**Kick-off: modular snake robot for gait research**

A university robotics laboratory studies how a chain of simple oscillators can steer a long body. It needs a modular snake robot that crawls over the floor only by waves of bending. We expect to build two a year.

**What it must do**
- Nine like modules. Each runs its own oscillator and talks to its neighbours.
- Crawl at 0.2 m/s or more on dry indoor tiles with steps of up to 2 mm.
- Fold neighbouring modules to 80° in plan, either way.
- Raise the head by 40°.
- Lift two neighbouring modules in mid-body 25 mm clear of the floor for a moment.
- Start, steer and halt by radio. One hand switch must cut all drives.

**What it carries**
- Three infrared range sensors that the laboratory already uses, looking ahead and 20° to each side. Each has a body of 29.5 x 13 x 21.6 mm, two 3.2 mm holes 37 mm apart, and a 5 V supply. There is no other payload.

**Limits**
- Length 1.4 m when straight, and height 125 mm with wiring.
- Rigid parts no wider than 100 mm. Slack leads may stand outside that.
- Mass 3.5 kg, so that one person can lift it.
- Half an hour of crawling on a charge, at about 26 W. The laboratory charges 11.1 V lithium packs.
- Students will swap modules, so no soldering may be needed for that.

**Cost and making**
This is a middle-priced research tool: cost matters, but less than easy repair. It will be built by a small sheet-metal and machining workshop. There is no money for moulds or press tools, and one technician does all the assembly.

The designer's answer:

**What the crawl and the lift ask**

1. **The lift sets joint torque.** To raise two modules, three module lengths must span between wheels. At the 3.5 kg limit and a module length of 130 mm, that is 1.17 kg over 390 mm: 1.17 x 9.81 x 0.39 / 8 = 0.56 N m. At the 2.9 kg that I expect it is about 0.46 N m. Holding the head out asks less: 0.28 kg at about 55 mm is 0.15 N m.

2. **The crawl sets joint speed.** I choose a wave 780 mm long, six modules, with yaw swings of 45°. At 0.2 m/s one wave takes 3.9 s, so a joint peaks at 2π x 45 / 3.9 = 72°/s. Starts and uneven following may bring 180°/s. I estimate 0.2 N m for the crawl, still to be tested.

**Two axes a module, 65 mm apart**

3. **Yaw and pitch joints alternate.** Nine yaw joints alone would crawl but couldn't lift anything. Crossing both axes at one point would put two servo cases into one fork, or need linkages and a second kind of frame. Alternate axes let one joint design serve 18 times.

4. **Standard-size hobby servo.** It measures 40 x 20 x 37 mm and weighs 47 g with its horn. It gives 0.87 N m at stall, 0.3 N m rated and 300°/s on 6 V. Under 0.2 N m it should still reach about 300 x (1 - 0.2/0.87) = 231°/s. A micro servo of about 0.2 N m couldn't make the lift.

5. **The servo fixes the pitch.** Its ear reaches 37 mm ahead of the axis, and the frame's web stands at 39.5 to 42 mm. Behind the axis an ear corner swings at 19.2 mm before rounding, inside a bracket web at 20.5 mm. So 42 + 23 = 65 mm is close to the shortest link.

**A fork held on both sides**

6. **Horn on one arm, ball bearing on the other.** A stalled pitch servo tilts the next yaw joint with 0.87 N m. Over the 48.5 mm between horn and bearing that is 18 N on each side. With the horn alone, the servo's short output shaft would carry all of it. The bearing sits in an idler disc. A hollow pin enters from outside afterwards, so a closed U-bracket can slide over the servo.

7. **Bent 5052 sheet, 2.5 mm.** The frame's web is 25 mm wide, less three 2 mm holes: 870 / (19 x 2.5² / 6) = 44 MPa, against a yield of about 190 MPa. The crawl's 0.2 N m makes 10 MPa; even tripled at a hole's edge, that is far below the fatigue strength of about 115 MPa. Printed nylon of that thickness would be some forty times more flexible.

8. **Dowels align the chain.** Each bracket meets the next frame, or the battery tray, on two 2 mm dowels 13 mm apart, one in a round hole and one in a slot. A play of 0.03 mm over 13 mm is 0.13° a joint. Four M2 screws clamp the face.

9. **Stops.** Yaw works to ±90°; a degree later the frame meets the ring round the bracket. Pitch works to 45° up. At 47° a steel post meets a lug on the frame, 4° before the hoop would reach boards or plugs. At about 16.5 mm from the axis, stall torque puts 53 N on the post. Downward the range is 60°, with the tyres as buffers.

**Rolling forward, gripping sideways**

10. **Free wheels under every module.** A sliding belly grips alike in all directions, so bending wouldn't drive it well. Wheels roll along the body and resist sliding across it.

11. **The two wheels turn apart.** In a 45° bend the path's radius is 130 / 0.785 = 166 mm. Tyres 30 mm apart then run paths that differ by 18%, and a solid pair would scrub. Each acetal hub has two 3 x 8 x 4 bearings on a 3 mm axle. An aluminium drum covers the axle and turns with the right hub only.

12. **Side plates 2.5 mm off the floor.** Their feet have 7 mm corners. A 25 mm lift tilts a standing module by about 12°, and square corners would touch at 10°.

**Nine brains, one pack**

13. **Boards on each back.** A power board makes 6 V at 3 A for two servos of 1.5 A stall, and 5 V for logic. A controller board plugs in above it and runs the oscillator. A three-wire RS-485 bus links the modules. The first module adds a sensor board with the radio.

14. **One 11.1 V pack at the tail.** Nine packs would mean nine charges. A 6 V trunk would carry 18 x 1.5 = 27 A at stall, beyond a 15 A connector. At 11.1 V the same power is 14.6 A before losses and about 21 A with them, which the connector takes as a short peak. The pack holds 1.5 x 11.1 = 16.7 Wh, or 0.64 h at 26 W.

15. **The trunk is held on both sides of each joint that it crosses.** The 1 mm² trunk parts at a keyed plug pair on each ring, and a clip holds it on each pitch bracket. One more pair, tied to the battery tray, parts it between the ninth module and the tail's wiring. Yaw leads pass through the ring, clear of the edge on which the frame closes.

**Making two a year without tools**

- Brackets, frames, hoops, side plates, head carrier and battery tray: laser-cut 5052. All but the side plates are then bent. Holes that must agree are drilled or reamed in jigs after bending.
- Axle blocks: milled 6061. Idler discs and drums: turned 6061. Pins: turned stainless steel. Hubs: turned acetal.
- Sensor posts and guards: sawn and drilled 6063 sections.
- Board cradles and switch box: printed PA12, which forms their troughs, hook and windows without a mould.
- Tyres: cut from rubber sheet.
- Circuit boards: etched FR4.
- Bought: servos, bearings, axles, dowels, stop posts, connectors, pack, switch and fuses.

**Assembly, from the tail forward**

1. Press dowels into frames and tray; screw in the servos.
2. Screw each bracket to the frame or tray behind it; fit idler disc and hoops.
3. Build the wheels on their axle, between the side plates, and the head on the first frame.
4. Slide each servo into its fork. Fit the idler pin, then the horn screws.
5. After each pitch joint, and before the yaw joint ahead of it, snap on the board cradle and screw it through the yaw bracket, which is still empty.
6. Fit boards, leads, fuses and ties; the pack goes in last, under two straps.

For service, the controller board unplugs upward; the power board also has three screws. Removing a cradle means opening the yaw joint ahead of it.

**Check against the brief**

- Nine modules, each with its own controller and a bus lead to the next: met. The oscillators' program isn't part of the design yet.
- Length: met, 1,268 of 1,400 mm. Rigid width: met, 89 of 100 mm, over the guards. Height: met, about 110 of 125 mm, over the sensor leads; the posts end at 100 mm.
- Mass: met, about 2.9 of 3.5 kg by the parts; my target was 2.6 kg.
- Speed 0.2 m/s: to be tested; joint speed allows it.
- Fold 80°: met, 90°. Head up 40°: met, 45°.
- Lift 25 mm: torque suffices on paper; to be tested. It exceeds the servo's 0.3 N m rating, so it must stay brief.
- Steps of 2 mm: the side plates clear them by 0.5 mm while crawling, but the hubs' rims have no room to spare; whether the wheels climb them is to be tested. A standing module tilted during a lift keeps only about 1 mm. Tyres of 29 mm instead of 26 would add 1.5 mm to each; the downward pitch range must then be worked out again.
- Sensors ahead and at 20°: met.
- Half an hour at 26 W: 0.64 h calculated from the full charge. It takes 13 of 16.7 Wh; whether an aged pack gives that is to be tested, and if not, a larger one is needed.
- 11.1 V pack: met. Hand switch: it cuts the one line to all drives, but is rated for 20 A against the 21 A of a full stall; a stronger one must be chosen. Start, steer and halt by radio: provided for on the sensor board, but the radio isn't in the model yet; to be tested.
- Swap without soldering: met. With plug pairs on the rings alone, the ninth module would come off only together with the tail's wiring; the pair on the battery tray lets that wiring stay.
- No moulds or press tools: met. Cost: not costed; parts and hours must be priced before release.

**Trade-offs and open points**

- A free end of head and one more module asks about 0.56 kg x 9.81 x 0.12 m = 0.66 N m, twice the rating. It isn't to be lifted.
- The wave must be ramped in, or the wheels may skid.
- If all 18 servos stall, the 15 A main fuse can open. Controllers release a stalled servo after half a second.
- The sensors reach further forward than their guards, so a tall obstacle touches them first. This stays open: the guards must grow from 23 to 30 mm, which makes the head 94 mm wide.
- There are no brakes or seals, and slack leads can snag. Any that catches in trials over the joints' full range needs another tie.

design.py (build123d, millimetres) builds the pieces and their assembly, and ends with product, the parts list, where each made piece names the folder of its shop programs. Its other words: bodies: what moves as one, the first standing still; joins: how the copies of a body hold; joints: a tree, each at 0 in the pose drawn; stops: copies that meet at the end of a range; cables: drawn only; order: each copy with the way it comes from, and how far; show: about six seconds of the product at work; yearly: how many are made in a year; spec: the ratings, loads, sizes and flows of such a product; drives: what moves each axis; tools: tool points with their payload. Part 1 of 3:

FILE: design.py
"""Nine-module servo snake robot: 18 driven axes, yaw and pitch in turn, on free wheels, with three range sensors."""

import math
from collections import defaultdict

from build123d import *


# ---- Chain. A joint's frame: origin on its axis and on the body's centre line, x forward, z toward the servo's horn
MODULES = 9
LINK = 65  # from one axis to the next
AXIS_Z = 46  # centre line above the floor
YAW = [6, -56.5, -14.5, 19.5, 33, 62, 41, -52, -38.5]  # each rear link against the link before it, from the head back
YAW_RANGE = 90  # one degree further the servo frame meets the ring, which is the stop
PITCH_UP, PITCH_DOWN = 45, 60  # upward the pitch stop follows; downward the rubber tyres are the buffer, on the servo's case
SHEET, BEND_R = 2.5, 2.5  # brackets, frames, head carrier and battery tray
THIN = 2  # hoops and side plates
M2, M2_CLEAR, M2_SINK = 2, 2.2, 4.5
M2_5, M2_5_CLEAR = 2.5, 2.7
M3, M3_CLEAR = 3, 3.2
END_PLAY = 0.3  # of idlers and rollers: it takes up the scatter of a bent bracket's width

# ---- Yaw and pitch bracket
FORK_W = 58  # over the arms
FORK_IN = FORK_W / 2 - SHEET
ARM_W, ARM_NOSE, ARM_R = 32, 16, 11
WEB_AT = 23  # axis to the web's outer face
PIVOT_HOLE = 8
HORN_HOLES = [(7.5, 0), (0, 7.5), (-7.5, 0), (0, -7.5)]
HOOP_HOLE_X, HOOP_HOLE_YS = -17, (5, 10)
PLATE_HOLE_XS, PLATE_HOLE_Y = (-8, 2), 13.5
ARM_TAPS = [(HOOP_HOLE_X, s * y) for s in (1, -1) for y in HOOP_HOLE_YS] + [(x, s * PLATE_HOLE_Y) for s in (1, -1) for x in PLATE_HOLE_XS]
JOIN_ACROSS, JOIN_ALONG = 7, 13  # screws of the joining face, across and along the next servo's axis
WEB_HOLES = [(y, s * JOIN_ACROSS) for y in (-JOIN_ALONG, 0, JOIN_ALONG) for s in (1, -1)]
YAW_WEB_HOLES = WEB_HOLES + [(y, z) for y in (-10, 10) for z in (-18, 18)]  # four take screws, the others are spare
PITCH_WEB_HOLES = [(y, z) for y, z in WEB_HOLES if y <= 0]
DOWEL_D, DOWEL_SLIP = 2, 2.03  # two dowels locate each joining face: pressed into the frame, sliding in the bracket
DOWEL_SEAT = DOWEL_D - 0.02  # reamed undersize in frame and tray: the press alone keeps the dowel in its open holes
DOWEL_SLOT = 2.5  # the first dowel centres in a round hole; the second only clocks, in a slot this long that points at the first
YAW_WEB_DOWELS, PITCH_WEB_DOWELS = [(0, 0), (JOIN_ALONG, 0)], [(0, 0), (-JOIN_ALONG, 0)]
NOTCH_FLOOR, NOTCH_W, NOTCH_R = 6, 42, 3  # the pitch bracket's web passes the plug at the boards' rear

# ---- Standard-size hobby servo, with a round horn on its 25-tooth spline
SERVO_L, SERVO_W, SERVO_BACK = 40, 20, 10
SERVO_FLOOR, SERVO_TOP = -19, 18
SERVO_MID = SERVO_L / 2 - SERVO_BACK
SERVO_SEAMS = (-15, 3)
EARS_L, EAR_W, EAR_R, EAR_Z, EAR_T, EAR_HOLE = 54, 18, 3, 7.5, 2.5, 4.4
EAR_PITCH = (48, 10)
EAR_SCREWS = [(SERVO_MID + EAR_PITCH[0] / 2, s * EAR_PITCH[1] / 2) for s in (1, -1)]
CASE_SCREWS = [(SERVO_MID + x, y) for x in (-17.5, 17.5) for y in (-7.5, 7.5)]
CASE_SCREW_L = 30  # in place of the servo's own, through frame and case into the gear cap
COLLAR_D, COLLAR_H = 14, 2
SPLINE_D = 5.9
HORN_D, HORN_T, HORN_HUB_D, HORN_SEAT, HORN_LEAD_IN = 21, 3, 10, 25, 0.6
LEAD_Z, LEAD_BOSS = -15.5, (1.5, 6, 3.5)
EYELET_D, EYELET_T, EYELET_TUBE = 6, 0.4, 3.3
GROMMET_D, GROMMET_LIP = 7, 1.2  # a lip of 1.5 as squeezed: the rubber takes up the scatter of the bent frame's height
GROMMET_H = EAR_T + 2 * GROMMET_LIP

# ---- Servo frame
FRAME_W, FRAME_BACK, FRAME_R = 25, 12.5, 5
FRAME_WEB = LINK - WEB_AT  # axis to the web's outer face
FRAME_FLOOR, FRAME_TOP = SERVO_FLOOR - SHEET, EAR_Z - GROMMET_LIP
PRONG_TIP, SERVO_PLAY = 25, 0.4
JOIN_HOLES = [(s * JOIN_ACROSS, z) for z in (0, -JOIN_ALONG) for s in (1, -1)]
JOIN_DOWELS = [(0, 0), (0, -JOIN_ALONG)]
FRAME_NOTCH_W, FRAME_NOTCH_R = 6, 1  # in the web's edge, under the yaw socket's outer pin

# ---- Pitch stop: a post in the bracket's web meets a lug of the frame, 4 degrees before the hoop would reach a board or a plug
STOP_ANGLE = 47
STOP_D, STOP_L = 4.2, 8  # self-clinching standoff M3 x 8; its head sinks flush into the web's outer face and locks it
STOP_AT = (-9.5, FRAME_FLOOR + SHEET / 2)  # on the web, in line with the frame's floor
LUG_TIP, LUG_BACK = 18.3, 15  # along the post, and along the frame's edge; the web passes 0.8 outside the tip
STOP_SIDE, STOP_SIN, STOP_COS = STOP_AT[0] + STOP_D / 2, math.sin(math.radians(STOP_ANGLE)), math.cos(math.radians(STOP_ANGLE))
LUG_ROOT = (FRAME_BACK + STOP_SIDE * STOP_SIN) / STOP_COS
LUG_FACE = [(STOP_SIDE * STOP_SIN - along * STOP_COS, STOP_SIDE * STOP_COS + along * STOP_SIN, radius) for along, radius in ((LUG_TIP, 0.5), (LUG_ROOT, 2))]
FRAME_END = [(-LUG_BACK, FRAME_W / 2, 2), *LUG_FACE, (-FRAME_BACK, -FRAME_W / 2, FRAME_R)]  # the floor's free end: corners and their radii

# ---- Flanged ball bearings
F693 = dict(bore=3, d=8, wide=4, flange_d=9.5, flange_t=0.9, ring_d=4.8, ball=1.6, circle=5.5)  # F693ZZ in the wheels
MF95 = dict(bore=5, d=9, wide=3, flange_d=10.2, flange_t=0.6, ring_d=6, ball=1.2, circle=6.7)  # MF95ZZ in the idlers
DISC_SEAT, HUB_SEAT = MF95["d"] - 0.01, F693["d"] - 0.06  # the outer rings are pressed in up to their flanges
PIN_D, AXLE_D = MF95["bore"] - 0.01, F693["bore"] - 0.01  # the inner rings slide on pin and axle
LEAD_IN = 0.3

# ---- Idler: the disc is screwed into the bracket first; the hollow pin goes in last, from outside, and brings the bracket onto the axis
IDLER_GAP = 0.5  # between bearing and frame: the room with which the bracket slides on
IDLER_FACE = FRAME_FLOOR - IDLER_GAP  # the bearing's flanged face
IDLER_T = FORK_IN + IDLER_FACE - MF95["flange_t"]
DISC_SEAT_DEPTH = MF95["wide"] - MF95["flange_t"] + END_PLAY
DISC_BORE, DISC_SPIGOT_D, DISC_SPIGOT_H = 6.2, PIVOT_HOLE - 0.05, 1.5  # the spigot centres the disc in the pivot hole
PIN_BORE, PIN_L = 3.1, IDLER_GAP + MF95["wide"] + END_PLAY  # an M3 screw clamps it to the frame

# ---- Hoop and side plate
BODY_W = FORK_W + 2 * THIN
HOOP_W, HOOP_R, HOOP_END = 10, 8, 0.5
HOOP_X = HOOP_W / 2 - WEB_AT
PLATE_W, PLATE_TOP, PLATE_FOOT, PLATE_TAB_TOP = 30, -10, -43.5, -1
PLATE_FOOT_R, PLATE_R = 7, 2
PATCH, PATCH_AT = (15, 18, 0.1), (-8, -20.5)
PATCHED = {2: "left", 3: "left", 7: "right", 8: "right"}

# ---- Two wheels that turn apart, each on two bearings; the drum between them belongs to the right one
TYRE_D, TYRE_W, TYRE_SEAT, TYRE_STRETCH = 26, 6, 20, 0.4
AXLE_AT = (PLATE_W / 2 - WEB_AT, TYRE_D / 2 - AXIS_Z)
DRUM_D, DRUM_BORE, DRUM_L = 20, 17, 22
HUB_SPIGOT, HUB_PRESS = 5, 0.1
HUB_NECK = 3.5  # beyond the spigot: it holds the inner bearing clear of the drum's squeeze
DRUM_RELIEF_D, DRUM_RELIEF_L, DRUM_GAP = 17.8, 6, 0.5  # the drum runs clear of the left hub
SPACER_D, SPACER_BORE, SPACER_L = 4.5, 3.1, 3  # between the two wheels' inner bearings
HUB_RIM_D, HUB_RIM_IN, HUB_RIM_OUT, HUB_NOSE_D, HUB_END = 22, 1, 0.8, 12, 21.5
TYRE_AT = DRUM_L / 2 + HUB_RIM_IN
AXLE_L = FORK_W - 1  # shut in by the side plates
BLOCK_HOLES = [(-7.5, -5.5), (7.5, -5.5), (-4, 0), (4, 0)]  # from the axle
BLOCK_W, BLOCK_FOOT, BLOCK_TOP, BLOCK_T, BLOCK_R = 24, -9, 14, 2.5, 4
BLOCK_PAD_W, BLOCK_PAD_TOP, BLOCK_PAD_T = 22, 4, 3
BLOCK_H = FORK_W / 2 - HUB_END - F693["flange_t"] - END_PLAY  # to the boss that stops the inner ring

# ---- Head
FAN = 20  # the outer sensors' aim
CARRIER_Z, CARRIER_WING = (-16.5, 8.5), 10
POST_W, POST_D, POST_WALL, POST_FOOT, POST_L = 10, 8, 1, -8, 62
POST_ON_WING = 4
POST_SCREW_Y, POST_SCREW_ZS, POST_ACCESS = 0.5, (4, 12), 4.5
SENSOR_AT, SENSOR_HOLES = 37, 37  # its middle above the post's foot; Sharp GP2Y0A02 hole pitch
SENSOR_L, SENSOR_W, SENSOR_BASE, SENSOR_WAIST, SENSOR_H = 29.5, 13, 7, 16, 21.6
SENSOR_EAR_D, SENSOR_EAR_T = 7.5, 1.5
HOOD_W, HOODS = 11, ((9.75, 8), (-9.25, 9))  # middle and height of the emitter's and the receiver's hood
SENSOR_SOCKET_Y = -9.5
GUARD_LEG, GUARD_L, GUARD_SCREW_Z = 15, 23, 8
FIBRE_D, FIBRE_T = 7, 0.5

# ---- Tail: x from the pack's middle, z from the centre line
XT30 = (10.2, 5.2)  # section of an XT30 plug
PACK, PACK_R = (35, 73, 21), 2  # three-cell lithium polymer pack
PACK_PAD = (30, 16, 2)  # plain foam, which doesn't cling
WALL_PAD, WALL_PAD_Z = (10, 26, 3), -17.5  # foam before and behind the pack: it fills the gap, and gives if the pack swells
STRAP_W, STRAP_YS, STRAP_SLOT = 12, (22.5, -22.5), 14
TRAY_FLOOR, TRAY_L, TRAY_W, TRAY_END_TOP = -29, 46, 84, -5  # a wall guards each end of the pack
TRAY_TAB_W, TRAY_FRONT_TOP, TRAY_INSET = 28, 5, 6
TRAY_X = -WEB_AT - TRAY_L / 2
FINGER_HOLE = 18  # the pack is pushed up through it
PACK_TOP = TRAY_FLOOR + SHEET + PACK_PAD[2] + PACK[2]
BULKHEAD_X, BULKHEAD_W, BULKHEAD_TOP = -TRAY_L / 2, 68, PACK_TOP  # the pack's rear stop; switch, fuse and plugs are behind it
BULKHEAD_FOOT = TRAY_FLOOR + SHEET + BEND_R + 1  # just past its bend
BULKHEAD_EAR = 41  # it reaches further to both sides: for the pack's plug on the left, and the trunk's on the right
BOX, BOX_AT, BOX_WALL, BOX_R = (20, 26, 27), (-13, BULKHEAD_TOP), 2, 2  # the switch's insulating box, and the middle of its top front edge
BOX_SCREWS, BOX_ACCESS = [(y, -9) for y in (-7, 7)], 4.5
BOX_WINDOW, BOX_WINDOW_AT = (12, 9), (-9, -20.5)  # for the leads, in both sides
SWITCH_X, SWITCH_CUT = -11, (19.4, 13)  # cut-out of a 21 x 15 rocker switch, 0.2 longer in a thick panel; its blades point down
SWITCH_RIM, SWITCH_BODY, SWITCH_TILT = (21, 15, 2), (18.9, 12.7, 12.5), 10
SWITCH_TAB, SWITCH_TAB_XS = (0.8, 4.8, 7.5), (-7, 0)
FUSE_HOLDER, FUSE_AT = (10, 22, 20), (13.5, -24)  # against the bulkhead
PACK_PLUG, PACK_PLUG_AT = (XT30[1], XT30[0], 20), (BULKHEAD_EAR - XT30[0] / 2, -12)  # XT30 pair, upright, with the pack's half on top
TAIL_TIE_Z, TIE_HOLE = -10, 3.2

# ---- What joins and holds the leads
SERVO_WIRE, BUS_WIRE, BRANCH_WIRE, TRUNK_WIRE = 1.2, 1, 1.4, 2  # over the insulation of 0.25, 0.13, 0.33 and 1 mm2
BITE = 0.15  # of a tie or clip into the insulation
TIE_W, TIE_T, TIE_HEAD = 2.5, 1, (3.6, 5, 4.7)  # cable tie 2.5 x 100
SMALL_TIE = (1.8, 0.8, (2.4, 3, 2.8))  # cable tie 1.8 x 71: width, thickness and head
TIE_HOLES = [(FUSE_AT[0] + s * (FUSE_HOLDER[1] + TIE_T) / 2, TAIL_TIE_Z) for s in (1, -1)] + [(s * (BULKHEAD_EAR - XT30[0] - TIE_T / 2), TAIL_TIE_Z) for s in (1, -1)]
TRUNK_Z, TRUNK_HALF, TRUNK_BACK = 50, 11, 0.3
TAIL_PAIR_AT = (-PACK_PLUG_AT[0], PACK_PLUG_AT[1] + TRUNK_HALF)  # the trunk's last plug pair, upright on the bulkhead: the ninth module parts from the tail's wiring here
TRUNK_NOSE, TRUNK_KEY, TRUNK_SHELL = 5, 1.5, 0.8
BRANCH_HOLDER, BRANCH_FUSE, BRANCH_FUSE_PIN = (XT30[0], 7, 2 * TRUNK_HALF), (6.35, 9), 4.5  # inside the ring; the fuse pulls out rearward
TRUNK_TIE_ZS = (-8, 8)  # one tie on each half, round ring and fuse holder
TRUNK_BUNDLE = (HOOP_W + TRUNK_BACK, XT30[1] + THIN + BRANCH_HOLDER[1])
YAW_TIE_Z = 32  # the yaw lead's tie on the ring's left side
CLIP_T, CLIP_W, CLIP_REACH = 1.25, 6, 6  # P-clip in a spare hole of the pitch bracket's right arm
CLIP_BORE = (2 * (TRUNK_WIRE - BITE), TRUNK_WIRE - 2 * BITE)  # its 3 mm loop, as screwed shut round the two wires

# ---- Hook-and-loop tape and labels
TAPE_T = 1.5
ARM_PAD, RING_PAD = (28, 28), (10, 40)
LABEL = (24, 9, 0.1)

# ---- Boards: x forward from the pitch axis, y to the left
GRIP = 0.03  # of a plug in its socket, and of a contact on its pin
BOARD_T, PITCH, LEAD_HOLE, PIN_SIDE, TAIL = 1.6, 2.54, 1, 0.64, 2.6  # 2.54 mm pin rows
POWER_X, POWER_W = (-10.5, 41), 39
POWER_Z = AXIS_Z + SERVO_W / 2 + 4
POWER_SCREWS = [(-7, -15.5), (10, 16.4), (38.3, -9.3)]
CONTROLLER, CONTROLLER_X = (40, 27), 15.5
ROW_PINS, ROW_Y, SHORT_PINS = 13, 4 * PITCH, 4
KEY_COLUMN = 4  # from the rear: its left way is blank in header and socket, so a board that is turned or a column off won't seat
SUPPLY_PINS = KEY_COLUMN + 1  # the sensor board's socket for 5 V reaches to the key
ROW_PIN_H, SOCKET_H, STACK_GAP = 9, 4.5, 10.5
SOCKET_TAIL = (BOARD_T + 0.4, STACK_GAP - ROW_PIN_H - 0.1)  # through the board, and into the plastic
STACK = STACK_GAP + BOARD_T  # from one board to the next
SHORT_ROWS = [(-ROW_Y, 0, SHORT_PINS), (-ROW_Y, ROW_PINS - SHORT_PINS, SHORT_PINS), (ROW_Y, 0, SUPPLY_PINS), (ROW_Y, ROW_PINS - SHORT_PINS, SHORT_PINS)]  # y, first column, columns
SHORT_SOCKETS = [((CONTROLLER_X + (start + (count - ROW_PINS) / 2) * PITCH, y), start, count) for y, start, count in SHORT_ROWS]  # under the sensor board
HEAD_CONTROLLER_AT = (28.3, 2.5)
SENSOR_BOARD_X, SENSOR_BOARD_Y, SENSOR_BOARD_STEP = (CONTROLLER_X - CONTROLLER[0] / 2, 41.5), (-14.3, 28.5), 13.5
# The hoop swings forward to x = 13. Every lead that rises from the boards does so ahead of it, so the black plugs stand at the front
POWER_HEADER_AT, SERVO_HEADER_AT, YAW_SOCKET_AT = (19.5, -16.5), (35, -16.5), (37, 6.5)
BUS_SOCKETS = {"out": (20.5, 16.5), "in": (28, 16.5)}
FREE_SOCKETS = [("in", 1), ("out", MODULES)]  # the ends of the bus: a computer's RS-485 lead plugs into the last one
LOGIC_SOCKET_AT = (2.5, 16.5)  # the left red plug is 5.5 lower than the right one, and its leads turn aside under the hoop
SENSOR_SOCKETS = [(x, 25.5) for x in (37.5, 28.5, 19.5)]
RED_PLUG, SERVO_PLUG = (6.4, 3.8, 11), (3 * PITCH, PITCH, 14)  # 2.54 mm crimp plugs
PLUG_KEY, SHROUD_WALL, SHROUD_H, SHROUD_PLAY = 0.8, 0.6, 4, 0.1
ANGLE_REACH = 1.5  # from the pins of a right-angle header to its plastic
ZH = dict(pins=3, pitch=1.5, size=(6, 3.5, 4.5), hole=0.73, proud=1)  # JST ZH
PH = dict(pins=3, pitch=2, size=(7.9, 4.5, 6), hole=0.75, proud=2)  # JST PH
PH2 = PH | dict(pins=2, size=(5.9, 4.5, 6))
TAP = (24, 6.4, 4)  # mated pair of red plugs in a module's branch of the power trunk
TAPS = [((45, -27, 81), -90, 0), ((46, -7, 81), -96, 0), ((55, -8, 81), -17, 0), ((56, -13, 81), -6, 0), ((22, -2, 89), -100, 0),
        ((-18, -40, 64), 180, 34), ((-7, -40, 34), 0, 65), ((13, -40, 51), 0, 29), ((26, -40, 50), 0, 35)]  # middle, heading and dip of its trunk end
JOINER = (26, 8, 3)  # sleeved plug pair in the bus lead
JOINERS = {k: ((41, 33, 61), 0, 6) for k in range(3, MODULES + 1)} | {4: ((50, 23, 81), -25, 0), 5: ((47, 33, 48), 0, 90)}
SLEEVE = (4.5, 3.2, 13)  # across, bore and length of the sleeves on the first module's leads
SLEEVES = {0: ("Black sleeve", (98, -34, 90), 175, -75), 2: ("White sleeve", (22, 63, 72), -170, -30), 3: ("Black sleeve", (103, 39, 83), 90, -30),
           "loop": ("Clear sleeve", (64, -22, 94), 90, -65), "bus": ("Black sleeve", (2, 37, 84), 150, -75)}  # by lead
PIN_SLOT = (0.8, 2.5, 0.6)  # in the closed end of a range sensor's socket, one for each pin

CRADLE_PLAY, CRADLE_WALL, CRADLE_TROUGH, CRADLE_BOSS = 0.3, 1, 2.5, 5.2  # the solder tails hang 1.5 over the troughs' floors
CRADLE_FOOT, CRADLE_SEAT, CRADLE_TOP = SERVO_W / 2 + CRADLE_PLAY, FRAME_W / 2, POWER_Z - AXIS_Z  # it is seated on the frame's edge
CRADLE_FRONT, CRADLE_SIDE = FRAME_WEB - CRADLE_PLAY, -FRAME_FLOOR
CRADLE_PILOT = 0.8 * M2  # its screws form their own threads
LEG, LEG_SCREWS = (4, 5, 22), [(-JOIN_ALONG, s * JOIN_ACROSS) for s in (1, -1)]  # screwed to two spare holes of the yaw bracket's web
HOOK_YS, HOOK_T, HOOK_PLAY = (0, 10), 2, 0.2  # it stands just off the servo's rear end, and snaps under it
HOOK_BARB, HOOK_LAND, HOOK_TIP = 1.5, 0.6, 3.5  # the barb reaches past the case's round edge, and has a 30 degree lead-in
BRIDGE, BRIDGE_X, BRIDGE_WINDOW = (5.5, 1.5, 7), 15, (2.5, 1.4)  # the logic lead is tied to it
BRIDGE_BAR = 2 * SERVO_WIRE
BRIDGE_Z = CRADLE_TOP + BRIDGE[2] - BRIDGE_BAR / 2

BOTTOM = (Align.CENTER, Align.CENTER, Align.MIN)
TOP = (Align.CENTER, Align.CENTER, Align.MAX)


def pin_grid(count, rows=1, pitch=PITCH):
    """Pins of a connector whose rows run along x, about its middle."""
    return [((n - (count - 1) / 2) * pitch, (r - (rows - 1) / 2) * pitch) for n in range(count) for r in range(rows)]


# ---------------------------------------------------------------- Pieces that the shop makes
def make_bracket(holes, dowels):
    with BuildPart() as bracket:
        with BuildSketch(Plane.XZ):
            RectangleRounded(2 * WEB_AT, FORK_W, BEND_R + SHEET)
            RectangleRounded(2 * (WEB_AT - SHEET), 2 * FORK_IN, BEND_R, mode=Mode.SUBTRACT)
        extrude(amount=ARM_W / 2, both=True)
        with BuildSketch() as arm:
            with Locations((ARM_NOSE, 0)):
                Rectangle(LINK, ARM_W, align=(Align.MAX, Align.CENTER))
            fillet(arm.vertices().group_by(Axis.X)[-1], ARM_R)
            Circle(PIVOT_HOLE / 2, mode=Mode.SUBTRACT)
            with Locations(*ARM_TAPS):
                Circle(M2 / 2, mode=Mode.SUBTRACT)
        extrude(amount=FORK_W, both=True, mode=Mode.INTERSECT)
        with Locations(Plane.XY.offset(FORK_W / 2), Plane.YX.offset(FORK_W / 2)):
            with Locations(*HORN_HOLES):
                CounterSinkHole(M2_CLEAR / 2, M2_SINK / 2, SHEET, 90)
        with BuildSketch(Plane.YZ.offset(-WEB_AT)):
            with Locations(*holes):
                Circle(M2_CLEAR / 2)
            with Locations(dowels[0]):
                Circle(DOWEL_SLIP / 2)
            with Locations(dowels[1]):
                SlotOverall(DOWEL_SLOT, DOWEL_SLIP)
        extrude(amount=SHEET, mode=Mode.SUBTRACT)
    return bracket.part


def make_yaw_bracket():
    return make_bracket(YAW_WEB_HOLES, YAW_WEB_DOWELS)


def make_pitch_bracket():
    with BuildPart() as bracket:
        add(make_bracket(PITCH_WEB_HOLES, PITCH_WEB_DOWELS))
        with BuildSketch(Plane.YZ.offset(-WEB_AT)):
            with Locations((NOTCH_FLOOR, 0)):
                RectangleRounded(ARM_W, NOTCH_W, NOTCH_R, align=(Align.MIN, Align.CENTER))
            with Locations(STOP_AT):
                Circle(STOP_D / 2)
        extrude(amount=SHEET, mode=Mode.SUBTRACT)
    return bracket.part


def make_frame():
    with BuildPart() as frame:
        with BuildSketch(Plane.XZ):
            with Locations((0, (FRAME_TOP + FRAME_FLOOR) / 2)):
                RectangleRounded(2 * FRAME_WEB, FRAME_TOP - FRAME_FLOOR, BEND_R + SHEET)
                RectangleRounded(2 * (FRAME_WEB - SHEET), FRAME_TOP - SHEET - SERVO_FLOOR, BEND_R, mode=Mode.SUBTRACT)
            with Locations((PRONG_TIP, 0)):
                Rectangle(2 * LINK, LINK, align=(Align.MAX, Align.MIN), mode=Mode.SUBTRACT)
        extrude(amount=FRAME_W / 2, both=True)
        with BuildSketch() as plan:
            Polygon((LINK, -FRAME_W / 2), (LINK, FRAME_W / 2), *[(x, y) for x, y, _ in FRAME_END], align=None)
            for x, y, radius in FRAME_END:
                fillet(plan.vertices().sort_by_distance((x, y, 0))[0], radius)
            Circle(M3 / 2, mode=Mode.SUBTRACT)
        extrude(amount=LINK, both=True, mode=Mode.INTERSECT)
        with BuildSketch(Plane.XY.offset(FRAME_TOP)):  # the short leg forks round the case, under its ear
            with Locations((SERVO_MID, 0)):
                RectangleRounded(SERVO_L + 2 * SERVO_PLAY, SERVO_W + 2 * SERVO_PLAY, 1)
            with Locations(*EAR_SCREWS):
                Circle(M2_5 / 2)
        extrude(amount=-SHEET, mode=Mode.SUBTRACT)
        with Locations(*[Location((x, y, FRAME_FLOOR), (180, 0, 0)) for x, y in CASE_SCREWS]):
            CounterSinkHole(M2_CLEAR / 2, M2_SINK / 2, SHEET, 90)
        with BuildSketch(Plane.YZ.offset(FRAME_WEB)):
            with Locations(*JOIN_HOLES):
                Circle(M2 / 2)
            with Locations(*JOIN_DOWELS):
                Circle(DOWEL_SEAT / 2)
            with Locations((SERVO_W / 2, -YAW_SOCKET_AT[1])):
                RectangleRounded(FRAME_W, FRAME_NOTCH_W, FRAME_NOTCH_R, align=(Align.MIN, Align.CENTER))
        extrude(amount=-SHEET, mode=Mode.SUBTRACT)
    return frame.part


def make_hoop():
    with BuildPart() as hoop:
        with BuildSketch(Plane.YZ):
            RectangleRounded(BODY_W, BODY_W, HOOP_R + THIN)
            RectangleRounded(FORK_W, FORK_W, HOOP_R, mode=Mode.SUBTRACT)
            with Locations((HOOP_END, 0)):
                Rectangle(LINK, LINK, align=(Align.MAX, Align.CENTER), mode=Mode.SUBTRACT)
        extrude(amount=HOOP_W / 2, both=True)
        with Locations(*[Location((HOOP_HOLE_X - HOOP_X, y, s * BODY_W / 2), (90 - 90 * s, 0, 0)) for y in HOOP_HOLE_YS for s in (1, -1)]):
            CounterSinkHole(M2_CLEAR / 2, M2_SINK / 2, THIN, 90)
    return hoop.part


PLATE_OUTLINE = [(-WEB_AT, PLATE_FOOT, PLATE_FOOT_R), (PLATE_W - WEB_AT, PLATE_FOOT, PLATE_FOOT_R), (PLATE_W - WEB_AT, PLATE_TOP, PLATE_R),
                 (HOOP_W - WEB_AT, PLATE_TOP, THIN / 2), (HOOP_W - WEB_AT, PLATE_TAB_TOP, PLATE_R), (-WEB_AT, PLATE_TAB_TOP, PLATE_R)]  # corners and their radii
PLATE_SCREWS = [(HOOP_HOLE_X, -y) for y in HOOP_HOLE_YS] + [(x, -PLATE_HOLE_Y) for x in PLATE_HOLE_XS]
BLOCK_SCREWS = [(AXLE_AT[0] + x, AXLE_AT[1] + y) for x, y in BLOCK_HOLES]


def make_right_plate():
    with BuildPart() as plate:
        with BuildSketch() as outline:
            Polygon(*[(x, y) for x, y, _ in PLATE_OUTLINE], align=None)
            for x, y, radius in PLATE_OUTLINE:
                fillet(outline.vertices().sort_by_distance((x, y, 0))[0], radius)
        extrude(amount=THIN)
        with Locations(*[(x, y, THIN) for x, y in PLATE_SCREWS + BLOCK_SCREWS]):
            CounterSinkHole(M2_CLEAR / 2, M2_SINK / 2, THIN, 90)
    return plate.part


def make_left_plate():
    right = make_right_plate()
    with BuildPart() as plate:
        mirror(right, about=Plane.XY)
    return plate.part


def make_axle_block():
    with BuildPart() as block:
        with BuildSketch():
            with Locations((0, BLOCK_FOOT)):
                RectangleRounded(BLOCK_PAD_W, BLOCK_PAD_TOP - BLOCK_FOOT, BLOCK_R, align=(Align.CENTER, Align.MIN))
        extrude(amount=BLOCK_PAD_T)
        with BuildSketch(Plane.XY.offset(BLOCK_PAD_T)):
            with Locations((0, BLOCK_FOOT)):
                RectangleRounded(BLOCK_W, BLOCK_TOP - BLOCK_FOOT, BLOCK_R, align=(Align.CENTER, Align.MIN))
        extrude(amount=BLOCK_T)
        Cylinder(F693["ring_d"] / 2, BLOCK_H, align=BOTTOM)
        with Locations((0, 0, BLOCK_H)):
            CounterSinkHole(F693["bore"] / 2, F693["bore"] / 2 + LEAD_IN, counter_sink_angle=90)
        with Locations(*BLOCK_HOLES):
            Hole(M2 / 2)
    return block.part


def make_idler_disc():
    with BuildPart() as disc:
        Cylinder(HORN_D / 2, IDLER_T, align=BOTTOM)
        chamfer(disc.faces().sort_by(Axis.Z)[-1].edges(), HORN_LEAD_IN)
        Cylinder(DISC_SPIGOT_D / 2, DISC_SPIGOT_H, align=TOP)
        chamfer(disc.faces().sort_by(Axis.Z)[0].edges(), LEAD_IN)
        Hole(DISC_BORE / 2)
        with Locations((0, 0, IDLER_T)):
            CounterSinkHole(DISC_SEAT / 2, DISC_SEAT / 2 + LEAD_IN, DISC_SEAT_DEPTH, 90)
        with Locations(*HORN_HOLES):
            Hole(M2 / 2)
    return disc.part


def make_idler_pin():
    with BuildPart() as pin:
        Cylinder(PIN_D / 2, PIN_L, align=BOTTOM)
        chamfer(pin.faces().sort_by(Axis.Z)[0].edges(), LEAD_IN)
        Hole(PIN_BORE / 2)
    return pin.part


SPIGOT_START = DRUM_L / 2 - HUB_SPIGOT
HUB_START = SPIGOT_START - HUB_NECK
HUB_STEPS = [(HUB_NOSE_D, HUB_START, SPIGOT_START), (DRUM_BORE + HUB_PRESS, SPIGOT_START, DRUM_L / 2), (HUB_RIM_D, DRUM_L / 2, TYRE_AT), (TYRE_SEAT, TYRE_AT, TYRE_AT + TYRE_W),
             (HUB_RIM_D, TYRE_AT + TYRE_W, TYRE_AT + TYRE_W + HUB_RIM_OUT), (HUB_NOSE_D, TYRE_AT + TYRE_W + HUB_RIM_OUT, HUB_END)]  # diameter, from, to


def make_wheel_hub():
    with BuildPart() as hub:
        with BuildSketch(Plane.XZ):
            for d, start, end in HUB_STEPS:
                with Locations((0, start)):
                    Rectangle(d / 2, end - start, align=Align.MIN)
        revolve(axis=Axis.Z)
        chamfer(hub.faces().filter_by(Plane.XY).sort_by(Axis.Z)[1].outer_wire().edges(), LEAD_IN)  # the spigot's edge
        with Locations((0, 0, HUB_END), Location((0, 0, HUB_START), (180, 0, 0))):
            CounterSinkHole(HUB_SEAT / 2, HUB_SEAT / 2 + LEAD_IN, counter_sink_angle=90)
    return hub.part


def make_drum():
    with BuildPart() as drum:
        with Locations((0, 0, DRUM_L / 2)):
            Cylinder(DRUM_D / 2, DRUM_L - DRUM_GAP, align=TOP)
            CounterSinkHole(DRUM_BORE / 2, DRUM_BORE / 2 + LEAD_IN, counter_sink_angle=90)
        with Locations(Location((0, 0, DRUM_GAP - DRUM_L / 2), (180, 0, 0))):
            Hole(DRUM_RELIEF_D / 2, DRUM_RELIEF_L)
    return drum.part


def make_tyre():
    with BuildPart() as tyre:
        Cylinder(TYRE_D / 2, TYRE_W, align=BOTTOM)
        Hole((TYRE_SEAT - TYRE_STRETCH) / 2)
    return tyre.part


# A post stands on the carrier's face, x along its aim; the carrier's back lies on x = 0
WING = Pos(-BEND_R, FRAME_W / 2) * Rot(0, 0, FAN) * Pos(BEND_R + SHEET, POST_ON_WING)
POSTS = {"right": Pos(WING.position.X, -WING.position.Y) * Rot(0, 0, -FAN), "middle": Pos(SHEET, 0), "left": WING}
POST_HAND = {"right": 1, "middle": 1, "left": -1}  # 1: the channel opens to the left
CARRIER_TAPS = [POSTS[p] * Pos(0, POST_HAND[p] * POST_SCREW_Y, POST_FOOT + z) * Rot(0, 90, 0) for p in POSTS for z in POST_SCREW_ZS]


def make_head_carrier():
    with BuildPart() as carrier:
        with BuildSketch(Plane.XY.offset(CARRIER_Z[0])):
            Rectangle(SHEET, FRAME_W / 2, align=Align.MIN)
            with Locations((-BEND_R, FRAME_W / 2)):
                Circle(BEND_R + SHEET, arc_size=FAN, align=None)
                Circle(BEND_R, mode=Mode.SUBTRACT)
            with Locations(WING * Pos(0, -POST_ON_WING)):
                Rectangle(SHEET, CARRIER_WING, align=(Align.MAX, Align.MIN))
            mirror(about=Plane.XZ)
        extrude(amount=CARRIER_Z[1] - CARRIER_Z[0])
        with Locations(*[Location((SHEET, y, z), (0, 90, 0)) for y, z in JOIN_HOLES]):
            CounterSinkHole(M2_CLEAR / 2, M2_SINK / 2, SHEET, 90)
        with Locations(*CARRIER_TAPS):
            Hole(M2 / 2, SHEET)
        with BuildSketch(Plane.YZ):
            with Locations(JOIN_DOWELS[0]):
                Circle(DOWEL_SLIP / 2)
            with Locations(JOIN_DOWELS[1]):
                SlotOverall(DOWEL_SLOT, DOWEL_SLIP, rotation=90)
        extrude(amount=SHEET, mode=Mode.SUBTRACT)
    return carrier.part


SENSOR_SCREW_ZS = (SENSOR_AT - SENSOR_HOLES / 2, SENSOR_AT + SENSOR_HOLES / 2)


def make_post():
    with BuildPart() as post:
        with BuildSketch():
            Rectangle(POST_D, POST_W, align=(Align.MIN, Align.CENTER))
            with Locations((POST_D / 2, POST_WALL)):
                Rectangle(POST_D - 2 * POST_WALL, POST_W, mode=Mode.SUBTRACT)
        extrude(amount=POST_L)
        with Locations(*[Location((POST_D, POST_SCREW_Y, z), (0, 90, 0)) for z in POST_SCREW_ZS]):
            CounterBoreHole(M2_CLEAR / 2, POST_ACCESS / 2, POST_WALL)  # the driver passes the front flange
        with Locations(*[Location((POST_D, 0, z), (0, 90, 0)) for z in SENSOR_SCREW_ZS]):
            Hole(M3_CLEAR / 2, POST_WALL)
        with Locations(Location((POST_D / 2, -POST_W / 2, GUARD_SCREW_Z), (90, 0, 0))):
            Hole(M3_CLEAR / 2, POST_WALL)
    return post.part


def make_left_post():
    right = make_post()
    with BuildPart() as post:
        mirror(right, about=Plane.XZ)
    return post.part


def make_guard():
    with BuildPart() as guard:
        with BuildSketch(Plane.YZ):
            Rectangle(GUARD_LEG, POST_WALL, align=Align.MIN)
            Rectangle(POST_WALL, GUARD_LEG, align=Align.MIN)
        extrude(amount=GUARD_L)
        with Locations(Location((POST_D / 2, 0, POST_WALL + GUARD_SCREW_Z), (90, 0, 0))):
            Hole(M3_CLEAR / 2)
    return guard.part


def make_right_guard():
    left = make_guard()
    with BuildPart() as guard:
        mirror(left, about=Plane.XZ)
    return guard.part


def make_battery_tray():
    """A floor with four walls: one at each end of the pack, the joining face before it and the bulkhead behind it."""
    outer, high = BEND_R + SHEET, TRAY_FLOOR + LINK / 2
    with BuildPart() as tray:
        with BuildSketch(Plane.YZ):
            with Locations((0, high)):
                RectangleRounded(TRAY_W, LINK, outer)
                RectangleRounded(TRAY_W - 2 * SHEET, LINK - 2 * SHEET, BEND_R, mode=Mode.SUBTRACT)
            with Locations((0, TRAY_END_TOP)):
                Rectangle(2 * TRAY_W, LINK, align=(Align.CENTER, Align.MIN), mode=Mode.SUBTRACT)
        extrude(amount=TRAY_L / 2 - TRAY_INSET, both=True)
        for x, wide, top in ((0, TRAY_TAB_W, TRAY_FRONT_TOP), (BULKHEAD_X, BULKHEAD_W, BULKHEAD_TOP)):
            with BuildSketch(Plane.XZ):  # front tab and bulkhead are halves of one channel
                with Locations((0, high)):
                    RectangleRounded(TRAY_L, LINK, outer)
                    RectangleRounded(TRAY_L - 2 * SHEET, LINK - 2 * SHEET, BEND_R, mode=Mode.SUBTRACT)
                with Locations((x, TRAY_FLOOR)):
                    Rectangle(TRAY_L / 2, top - TRAY_FLOOR, align=Align.MIN, mode=Mode.INTERSECT)
            extrude(amount=wide / 2, both=True)
        with Locations((BULKHEAD_X, 0, BULKHEAD_FOOT)):
            Box(SHEET, 2 * BULKHEAD_EAR, BULKHEAD_TOP - BULKHEAD_FOOT, align=(Align.MIN, Align.CENTER, Align.MIN))
        with Locations(*[(BULKHEAD_X, y, BULKHEAD_FOOT) for y in STRAP_YS]):  # the straps pass through its bend
            Box(TRAY_INSET, STRAP_SLOT, BULKHEAD_FOOT - TRAY_FLOOR, align=(Align.MIN, Align.CENTER, Align.MAX), mode=Mode.SUBTRACT)
        Hole(FINGER_HOLE / 2)
        with BuildSketch(Plane.YZ.offset(TRAY_L / 2)):
            with Locations(*JOIN_HOLES):
                Circle(M2 / 2)
            with Locations(*JOIN_DOWELS):
                Circle(DOWEL_SEAT / 2)
        extrude(amount=-SHEET, mode=Mode.SUBTRACT)
        with BuildSketch(Plane.YZ.offset(BULKHEAD_X)):
            with Locations(BOX_AT), Locations(*BOX_SCREWS):
                Circle(M2 / 2)
            with Locations(*TIE_HOLES):
                Circle(TIE_HOLE / 2)
        extrude(amount=SHEET, mode=Mode.SUBTRACT)
    return tray.part


def make_switch_box():
    """Open below. The switch snaps into its top; the driver reaches its two screws through the rear wall."""
    with BuildPart() as box:
        Box(*BOX, align=(Align.MAX, Align.CENTER, Align.MAX))
        fillet(box.edges().filter_by(Axis.Z).group_by(Axis.X)[0], BOX_R)
        with Locations((-SHEET, 0, -SHEET)):
            Box(BOX[0] - SHEET - BOX_WALL, BOX[1] - 2 * BOX_WALL, BOX[2], align=(Align.MAX, Align.CENTER, Align.MAX), mode=Mode.SUBTRACT)
        with Locations((SWITCH_X, 0)):
            Box(SWITCH_CUT[1], SWITCH_CUT[0], SHEET, align=TOP, mode=Mode.SUBTRACT)
        with BuildSketch(Plane.XZ):
            with Locations(BOX_WINDOW_AT):
                RectangleRounded(*BOX_WINDOW, BOX_R)
        extrude(amount=BOX[1], both=True, mode=Mode.SUBTRACT)
        with Locations(*[Location((-BOX[0], y, z), (0, -90, 0)) for y, z in BOX_SCREWS]):
            CounterBoreHole(M2_CLEAR / 2, BOX_ACCESS / 2, BOX_WALL)
    return box.part


def make_board_cradle():
    """A deck on the frame's edge, with two troughs that reach down beside that edge and shut in every solder tail."""
    rear, right, hook = POWER_X[0], -POWER_W / 2, -SERVO_BACK - HOOK_PLAY
    with BuildPart() as cradle:
        with Locations((rear, right, CRADLE_SEAT)):
            Box(CRADLE_FRONT - rear, CRADLE_SIDE - right, CRADLE_TOP - CRADLE_SEAT, align=Align.MIN)
        with BuildSketch(Plane.XY.offset(CRADLE_FOOT)) as troughs:
            with Locations((rear, SHEET - FRAME_TOP + CRADLE_PLAY)):  # inside the frame
                Rectangle(CRADLE_FRONT - SHEET - rear, FRAME_TOP - SHEET - SERVO_FLOOR - 2 * CRADLE_PLAY, align=Align.MIN)
            fillet(troughs.vertices().group_by(Axis.X)[-1], BEND_R)
            with Locations((CRADLE_FRONT, YAW_SOCKET_AT[1])):  # through the frame's notch
                Rectangle(2 * SHEET, FRAME_NOTCH_W - 2 * CRADLE_PLAY, align=(Align.MAX, Align.CENTER))
            with Locations((rear, right)):  # beside the frame's short leg
                Rectangle(CRADLE_FRONT - rear, -right - FRAME_TOP - CRADLE_PLAY, align=Align.MIN)
        extrude(amount=CRADLE_SEAT - CRADLE_FOOT)
        with BuildSketch(Plane.XY.offset(CRADLE_TOP)):
            add(troughs.sketch_local)
            offset(amount=-CRADLE_WALL, kind=Kind.INTERSECTION)
            with Locations(*POWER_SCREWS):
                Rectangle(CRADLE_BOSS, CRADLE_BOSS, mode=Mode.SUBTRACT)
        extrude(amount=-CRADLE_TROUGH, mode=Mode.SUBTRACT)
        with Locations((FRAME_WEB, LEG_SCREWS[0][0], CRADLE_TOP - CRADLE_TROUGH)):
            Box(*LEG, align=(Align.MAX, Align.CENTER, Align.MAX))
        with BuildSketch(Plane.XZ.offset(-HOOK_YS[1])):
            catch = -SERVO_W / 2
            Polygon((hook, CRADLE_SEAT), (rear, CRADLE_SEAT), (hook - HOOK_T, CRADLE_FOOT), (hook - HOOK_T, catch), (hook - HOOK_T / 2, catch - HOOK_TIP),
                    (hook, catch - HOOK_TIP), (HOOK_BARB - SERVO_BACK, catch - HOOK_LAND), (HOOK_BARB - SERVO_BACK, catch), (hook, catch), align=None)
        extrude(amount=HOOK_YS[1] - HOOK_YS[0])
        with BuildSketch(Plane.XZ.offset(-CRADLE_SIDE)):
            with Locations((BRIDGE_X, CRADLE_TOP)):
                Rectangle(BRIDGE[0], BRIDGE[2], align=(Align.CENTER, Align.MIN))
            with Locations((BRIDGE_X, BRIDGE_Z - BRIDGE_BAR / 2)):
                Rectangle(*BRIDGE_WINDOW, align=(Align.CENTER, Align.MAX), mode=Mode.SUBTRACT)
        extrude(amount=BRIDGE[1])
        with Locations(*[(x, y, CRADLE_TOP) for x, y in POWER_SCREWS]):
            Hole(CRADLE_PILOT / 2, CRADLE_TOP - CRADLE_FOOT)
        with Locations(*[Location((FRAME_WEB, y, z), (0, 90, 0)) for y, z in LEG_SCREWS]):
            Hole(CRADLE_PILOT / 2, LEG[0])
    return cradle.part


def make_power_board():
    with BuildPart() as board:
        with BuildSketch():
            with Locations((POWER_X[0], 0)):
                Rectangle(POWER_X[1] - POWER_X[0], POWER_W, align=(Align.MIN, Align.CENTER))
            for places, pins in (([(CONTROLLER_X, ROW_Y), (CONTROLLER_X, -ROW_Y)], pin_grid(ROW_PINS, 2)), ([POWER_HEADER_AT], pin_grid(2)), ([SERVO_HEADER_AT, YAW_SOCKET_AT], pin_grid(3))):
                with Locations(*places), Locations(*pins):
                    Circle(LEAD_HOLE / 2, mode=Mode.SUBTRACT)
            for places, series in ((BUS_SOCKETS.values(), ZH), ([LOGIC_SOCKET_AT], PH2)):
                with Locations(*places), Locations(*pin_grid(series["pins"], pitch=series["pitch"])):
                    Circle(series["hole"] / 2, mode=Mode.SUBTRACT)
            with Locations(*POWER_SCREWS):
                Circle(M2_CLEAR / 2, mode=Mode.SUBTRACT)
        extrude(amount=BOARD_T)
    return board.part


def make_controller_board():
    with BuildPart() as board:
        with BuildSketch():
            Rectangle(*CONTROLLER)
            with Locations((0, ROW_Y), (0, -ROW_Y)), Locations(*pin_grid(ROW_PINS, 2)):
                Circle(LEAD_HOLE / 2, mode=Mode.SUBTRACT)
        extrude(amount=BOARD_T)
    return board.part


SENSOR_BOARD_OUTLINE = [(SENSOR_BOARD_X[0], SENSOR_BOARD_Y[0]), (SENSOR_BOARD_X[1], SENSOR_BOARD_Y[0]), (SENSOR_BOARD_X[1], SENSOR_BOARD_Y[1]),
                        (SENSOR_BOARD_STEP, SENSOR_BOARD_Y[1]), (SENSOR_BOARD_STEP, 22), (5, CONTROLLER[1] / 2), (SENSOR_BOARD_X[0], CONTROLLER[1] / 2)]
HEAD_CONTROLLER = Location(HEAD_CONTROLLER_AT, 90)  # it lies across the body


def make_sensor_board():
    with BuildPart() as board:
        with BuildSketch():
            Polygon(*SENSOR_BOARD_OUTLINE, align=None)
            for at, _, count in SHORT_SOCKETS:
                with Locations(at), Locations(*pin_grid(count, 2)):
                    Circle(LEAD_HOLE / 2, mode=Mode.SUBTRACT)
            with Locations(HEAD_CONTROLLER), Locations((0, ROW_Y), (0, -ROW_Y)), Locations(*pin_grid(ROW_PINS, 2)):
                Circle(LEAD_HOLE / 2, mode=Mode.SUBTRACT)
            with Locations(*SENSOR_SOCKETS), Locations(*pin_grid(3, pitch=PH["pitch"])):
                Circle(PH["hole"] / 2, mode=Mode.SUBTRACT)
        extrude(amount=BOARD_T)
    return board.part

# ---------------------------------------------------------------- Bought parts
def make_servo_case():
    with BuildPart() as case:
        with BuildSketch(Plane.XY.offset(SERVO_FLOOR)):
            with Locations((SERVO_MID, 0)):
                RectangleRounded(SERVO_L, SERVO_W, 1.2)
        extrude(amount=SERVO_TOP - SERVO_FLOOR)
        chamfer(case.faces().sort_by(Axis.Z)[-1].edges(), 0.6)
        for z in SERVO_SEAMS:  # between floor, middle and gear cap
            with BuildSketch(Plane.XY.offset(z)):
                with Locations((SERVO_MID, 0)):
                    Rectangle(SERVO_L + 1, SERVO_W + 1)
                    RectangleRounded(SERVO_L - 0.4, SERVO_W - 0.4, 1, mode=Mode.SUBTRACT)
            extrude(amount=0.6, mode=Mode.SUBTRACT)
        with BuildSketch(Plane.XY.offset(EAR_Z)):
            with Locations((SERVO_MID, 0)):
                RectangleRounded(EARS_L, EAR_W, EAR_R)
                with GridLocations(*EAR_PITCH, 2, 2):
                    Circle(EAR_HOLE / 2, mode=Mode.SUBTRACT)
        extrude(amount=EAR_T)
        with BuildSketch(Plane.XZ):  # a rib on each ear
            with Locations((SERVO_MID, EAR_Z + EAR_T)):
                Trapezoid(EARS_L - 1, 2.5, 20, align=(Align.CENTER, Align.MIN))
        extrude(amount=0.7, both=True)
        with Locations((0, 0, SERVO_TOP)):
            Cylinder(COLLAR_D / 2, COLLAR_H, align=BOTTOM)
            with Locations((COLLAR_D / 2 + 1, 0)):
                Cylinder(COLLAR_D / 3, COLLAR_H / 2, align=BOTTOM)  # over the third gear
        with Locations((0, 0, SERVO_TOP + COLLAR_H)):
            Hole(SPLINE_D / 2 + 0.05, 2 * COLLAR_H)
        with Locations((-SERVO_BACK - LEAD_BOSS[0] / 2, 0, LEAD_Z)):
            Box(*LEAD_BOSS)  # the lead's grommet
        with Locations(*[(x, y, SERVO_FLOOR) for x, y in CASE_SCREWS]):
            Cylinder(M2 / 2, CASE_SCREW_L, align=BOTTOM, mode=Mode.SUBTRACT)
            Cylinder(M2_CLEAR / 2, SERVO_SEAMS[1] - SERVO_FLOOR, align=BOTTOM, mode=Mode.SUBTRACT)
    return case.part


def make_servo_output():
    """The output spline with the round horn that sits on it."""
    with BuildPart() as output:
        with Locations((0, 0, FORK_IN)):
            Cylinder(HORN_D / 2, HORN_T, align=TOP)
            chamfer(output.faces().sort_by(Axis.Z)[-1].edges(), HORN_LEAD_IN)
            Cylinder(HORN_HUB_D / 2, FORK_IN - SERVO_TOP - COLLAR_H - 0.5, align=TOP)
            Cylinder(SPLINE_D / 2, FORK_IN - SERVO_TOP + COLLAR_H, align=TOP)
            CounterBoreHole(M3 / 2, PIVOT_HOLE / 2 - 0.75, FORK_IN - HORN_SEAT, 9)
            with Locations(*HORN_HOLES):
                Hole(M2 / 2, HORN_T)
    return output.part


def make_grommet():
    with BuildPart() as grommet:
        Cylinder(EAR_HOLE / 2, GROMMET_H, align=BOTTOM)
        with Locations((0, 0, 0), (0, 0, GROMMET_H - GROMMET_LIP)):
            Cylinder(GROMMET_D / 2, GROMMET_LIP, align=BOTTOM)
        Hole(EYELET_TUBE / 2)
    return grommet.part


def make_eyelet():
    with BuildPart() as eyelet:
        Cylinder(EYELET_D / 2, EYELET_T, align=BOTTOM)
        Cylinder(EYELET_TUBE / 2, GROMMET_H, align=TOP)
        Hole(M2_5_CLEAR / 2)
    return eyelet.part


def make_bearing_outer(size):
    with BuildPart() as outer:
        Cylinder(size["d"] / 2, size["wide"], align=TOP)
        Cylinder(size["flange_d"] / 2, size["flange_t"], align=TOP)
        Hole(size["ring_d"] / 2 + 0.2)
        chamfer(outer.edges().filter_by(GeomType.CIRCLE).group_by(Axis.Z)[0].sort_by(SortBy.RADIUS)[-1], 0.15)
        with Locations((0, 0, -size["wide"] / 2)):
            Torus(size["circle"] / 2, size["ball"] / 2)
    return outer.part


def make_bearing_inner(size):
    with BuildPart() as inner:
        Cylinder(size["ring_d"] / 2, size["wide"], align=TOP)
        Hole(size["bore"] / 2)
        with Locations((0, 0, -size["wide"] / 2)):
            Torus(size["circle"] / 2, size["ball"] / 2 + 0.03, mode=Mode.SUBTRACT)
    return inner.part


def make_tube(d, bore, length):
    with BuildPart() as tube:
        Cylinder(d / 2, length)
        Hole(bore / 2)
    return tube.part


def make_dowel():
    """ISO 2338, through both sheets."""
    with BuildPart() as dowel:
        Cylinder(DOWEL_D / 2, 2 * SHEET, align=BOTTOM)
        chamfer(dowel.edges().filter_by(GeomType.CIRCLE), 0.2)
    return dowel.part


def make_stop_post():
    with BuildPart() as post:
        Cylinder(STOP_D / 2, STOP_L, align=BOTTOM)
        Hole(M3 / 2)
    return post.part


def make_fibre_washer():
    with BuildPart() as washer:
        Cylinder(FIBRE_D / 2, FIBRE_T, align=BOTTOM)
        Hole(M3_CLEAR / 2)
    return washer.part


def make_axle():
    with BuildPart() as axle:
        Cylinder(AXLE_D / 2, AXLE_L)
        chamfer(axle.edges().filter_by(GeomType.CIRCLE), LEAD_IN)
    return axle.part


def make_countersunk_screw(length):
    """ISO 10642, M2."""
    head_d, head_h = 4.48, 1.24
    with BuildPart() as screw:
        Cylinder(M2 / 2, length, align=TOP)
        chamfer(screw.faces().sort_by(Axis.Z)[0].edges(), 0.2)
        Cone(M2 / 2, head_d / 2, head_h, align=TOP)
        with BuildSketch():
            RegularPolygon(0.65, 6, major_radius=False)
        extrude(amount=-0.75, mode=Mode.SUBTRACT)
    return screw.part


def make_pan_screw(d, length):
    """ISO 7045."""
    head_d, head_h = {M2: (4, 1.6), M2_5: (5, 2.1), M3: (5.6, 2.4)}[d]
    with BuildPart() as screw:
        Cylinder(d / 2, length, align=TOP)
        chamfer(screw.faces().sort_by(Axis.Z)[0].edges(), 0.12 * d)
        Cylinder(head_d / 2, head_h, align=BOTTOM)
        fillet(screw.faces().sort_by(Axis.Z)[-1].edges(), 0.55 * head_h)
        with BuildSketch(Plane.XY.offset(head_h)):
            Rectangle(d, d / 4)
            Rectangle(d / 4, d)
        extrude(amount=-head_h / 2, mode=Mode.SUBTRACT)
    return screw.part


def make_tapping_screw(length):
    """For plastics, 2 mm."""
    head_d, head_h, tip = 3.8, 1.66, 1.6
    with BuildPart() as screw:
        Cylinder(M2 / 2, length, align=TOP)
        chamfer(screw.faces().sort_by(Axis.Z)[0].edges(), tip / 2, tip, reference=screw.faces().sort_by(Axis.Z)[0])
        Cylinder(head_d / 2, head_h, align=BOTTOM)
        fillet(screw.faces().sort_by(Axis.Z)[-1].edges(), 0.7)
        with BuildSketch(Plane.XY.offset(head_h)):
            Rectangle(M2, M2 / 4)
            Rectangle(M2 / 4, M2)
        extrude(amount=-head_h / 2, mode=Mode.SUBTRACT)
    return screw.part


def make_cap_screw(length):
    """ISO 4762, M3."""
    head_d, head_h = 5.5, 3
    with BuildPart() as screw:
        Cylinder(M3 / 2, length, align=TOP)
        Cylinder(head_d / 2, head_h, align=BOTTOM)
        ends = screw.edges().filter_by(GeomType.CIRCLE).sort_by(Axis.Z)
        chamfer([ends[0], ends[-1]], 0.3)
        with BuildSketch(Plane.XY.offset(head_h)):
            RegularPolygon(1.25, 6, major_radius=False)
        extrude(amount=-1.65, mode=Mode.SUBTRACT)
    return screw.part


def make_nut():
    """ISO 4032, M3."""
    with BuildPart() as nut:
        with BuildSketch():
            RegularPolygon(2.75, 6, major_radius=False)
            Circle(M3 / 2, mode=Mode.SUBTRACT)
        extrude(amount=2.4)
    return nut.part


def make_range_sensor():
    """It looks along x, and its back lies on x = 0."""
    with BuildPart() as sensor:
        with BuildSketch(Plane.YZ):
            SlotCenterToCenter(SENSOR_HOLES, SENSOR_EAR_D, rotation=90)
            with GridLocations(0, SENSOR_HOLES, 1, 2):
                Circle(M3_CLEAR / 2, mode=Mode.SUBTRACT)
            with Locations((SENSOR_SOCKET_Y / 2 - 1.5, 0)):  # the tongue of its board
                Rectangle(-SENSOR_SOCKET_Y + 2, PH["size"][0] + 2)
            with Locations((SENSOR_SOCKET_Y, 0)):
                Rectangle(PH["size"][1], PH["size"][0], mode=Mode.SUBTRACT)
        extrude(amount=SENSOR_EAR_T)
        for wide, high, reach in ((SENSOR_W, SENSOR_L, SENSOR_BASE), (HOOD_W, SENSOR_L - 2, SENSOR_WAIST)):
            with BuildSketch(Plane.YZ):
                RectangleRounded(wide, high, 0.8)
            extrude(amount=reach)
        for (z, high), deep in zip(HOODS, (6, 2)):
            with BuildSketch(Plane.YZ.offset(SENSOR_WAIST)):
                with Locations((0, z)):
                    RectangleRounded(HOOD_W, high, 0.8)
            extrude(amount=SENSOR_H - SENSOR_WAIST)
            with BuildSketch(Plane.YZ.offset(SENSOR_H)):
                with Locations((0, z)):
                    RectangleRounded(HOOD_W - 1.8, high - 1.8, 0.6)
            extrude(amount=-deep, mode=Mode.SUBTRACT)
            with BuildSketch(Plane.YZ.offset(SENSOR_H - deep)):
                with Locations((0, z)):
                    Circle(high / 2 - 1.2)
            extrude(amount=0.8, taper=50)  # lens
    return sensor.part


def make_wire_socket(series, tails=True):
    """A shrouded socket with a slot for its plug's key."""
    long, wide, high = series["size"]
    with BuildPart() as socket:
        Box(long, wide, high, align=BOTTOM)
        with Locations((0, 0, 1.5)):
            Box(long - 1, wide - 1, high, align=BOTTOM, mode=Mode.SUBTRACT)
            with Locations((0, wide / 2)):
                Box(series["pitch"], 2, high, align=BOTTOM, mode=Mode.SUBTRACT)
        with Locations(*pin_grid(series["pins"], pitch=series["pitch"])):
            if tails:
                Cylinder(series["hole"] / 2 - 0.05, TAIL, align=TOP)
            else:
                with Locations((0, wide / 2)):
                    Box(*PIN_SLOT, align=(Align.CENTER, Align.MAX, Align.MIN), mode=Mode.SUBTRACT)
    return socket.part


def make_wire_plug(series):
    long, wide, high = series["size"]
    with BuildPart() as plug:
        with Locations((0, 0, 1.5)):
            Box(long - 1 + GRIP, wide - 1, high - 1.5, align=BOTTOM)
            with Locations((0, wide / 4)):
                Box(series["pitch"] - 0.2, wide / 2, high - 1.5, align=BOTTOM)  # key
        with Locations((0, 0, high)):
            Box(long, wide, series["proud"], align=BOTTOM)
    return plug.part


def plug_outline(size):
    """Two cut corners key a plug."""
    with BuildSketch() as outline:
        Rectangle(*size[:2])
        chamfer(outline.vertices().group_by(Axis.Y)[0], PLUG_KEY)
    return outline.sketch


def make_pin_header(size, count, tail=TAIL):
    with BuildPart() as header:
        Box(size[0] + 2 * (SHROUD_WALL + SHROUD_PLAY), size[1] + 2 * (SHROUD_WALL + SHROUD_PLAY), PITCH + SHROUD_H, align=BOTTOM)
        with BuildSketch(Plane.XY.offset(PITCH)):
            add(plug_outline(size))
            offset(amount=SHROUD_PLAY, kind=Kind.INTERSECTION)
        extrude(amount=SHROUD_H, mode=Mode.SUBTRACT)
        with Locations(*[(x, y, -tail) for x, y in pin_grid(count)]):
            Box(PIN_SIDE, PIN_SIDE, tail + PITCH + 6, align=BOTTOM)
    return header.part


ANGLE_Z = SERVO_PLUG[1] / 2 + SHROUD_WALL + SHROUD_PLAY
ANGLED = Pos(0, ANGLE_REACH, ANGLE_Z) * Rot(-90, 0, 180)  # a header that lies on the board and opens toward y


def make_angled_header():
    upright = make_pin_header(SERVO_PLUG, 3, ANGLE_REACH)
    with BuildPart() as header:
        with Locations(ANGLED):
            add(upright)
        with Locations(*[(x, y, -TAIL) for x, y in pin_grid(3)]):
            Box(PIN_SIDE, PIN_SIDE, TAIL + ANGLE_Z + PIN_SIDE / 2, align=BOTTOM)
    return header.part


def make_pin_plug(size, count):
    with BuildPart() as plug:
        extrude(plug_outline(size), amount=size[2])
        with Locations(*pin_grid(count)):
            Box(PIN_SIDE - GRIP, PIN_SIDE, 6.5, align=BOTTOM, mode=Mode.SUBTRACT)
        with Locations(*[(x, size[1] / 2, size[2] / 2) for x, _ in pin_grid(count)]):
            Box(1.4, 0.6, 3, mode=Mode.SUBTRACT)  # windows of the contacts' catches
    return plug.part


def keyed_ways(count, hand):
    """The ways of a two-row header (hand 1), or of a socket, which goes on upside down (-1), without the key's."""
    return [(x, hand * y) for n, (x, y) in enumerate(pin_grid(count, 2)) if n != 2 * KEY_COLUMN + 1]


def make_pins(count, hand, below, above):
    with BuildPart() as pins:
        with Locations(*[(x, y, -below) for x, y in keyed_ways(count, hand)]):
            Box(PIN_SIDE, PIN_SIDE, below + above, align=BOTTOM)
    return pins.part


def make_strip(count, hand, high):
    """The plastic of a two-row header or socket."""
    with BuildPart() as strip:
        Box(count * PITCH, 2 * PITCH, high, align=BOTTOM)
        with Locations(*keyed_ways(count, hand)):
            Box(PIN_SIDE - GRIP, PIN_SIDE, high, align=BOTTOM, mode=Mode.SUBTRACT)
    return strip.part


def make_tap():
    with BuildPart() as tap:
        Box(TAP[0], TAP[1] - 1, TAP[2] - 1)
        with Locations((TAP[0] / 2, 0)):
            Box(0.6 * TAP[0], *TAP[1:], align=(Align.MAX, Align.CENTER, Align.CENTER))  # the shroud of the trunk's half
        with Locations((-TAP[0] / 2, 0)):
            Box(0.25 * TAP[0], *TAP[1:], align=(Align.MIN, Align.CENTER, Align.CENTER))
    return tap.part


def trunk_outline(inset=0):
    """Two cut corners key an XT30."""
    with BuildSketch() as outline:
        Rectangle(XT30[0] - 2 * inset, XT30[1] - 2 * inset)
        chamfer(outline.vertices().group_by(Axis.X)[-1], TRUNK_KEY - inset / 2)
    return outline.sketch


def make_trunk_socket():
    """The live half, with the sleeve over its solder cups."""
    with BuildPart() as socket:
        extrude(trunk_outline(), amount=-TRUNK_HALF)
        extrude(trunk_outline(TRUNK_SHELL - GRIP / 2), amount=TRUNK_NOSE)
        chamfer(socket.faces().sort_by(Axis.Z)[-1].edges(), LEAD_IN)
    return socket.part


def make_trunk_plug():
    with BuildPart() as plug:
        extrude(trunk_outline(), amount=TRUNK_HALF)
        extrude(trunk_outline(TRUNK_SHELL), amount=TRUNK_NOSE + LEAD_IN, mode=Mode.SUBTRACT)
    return plug.part


def make_branch_fuse():
    with BuildPart() as fuse:
        Cylinder(BRANCH_FUSE[0] / 2, BRANCH_FUSE[1], align=BOTTOM)
        fillet(fuse.faces().sort_by(Axis.Z)[-1].edges(), 1)
        with Locations(*pin_grid(2)):
            Box(PIN_SIDE, PIN_SIDE, BRANCH_FUSE_PIN, align=TOP)
    return fuse.part
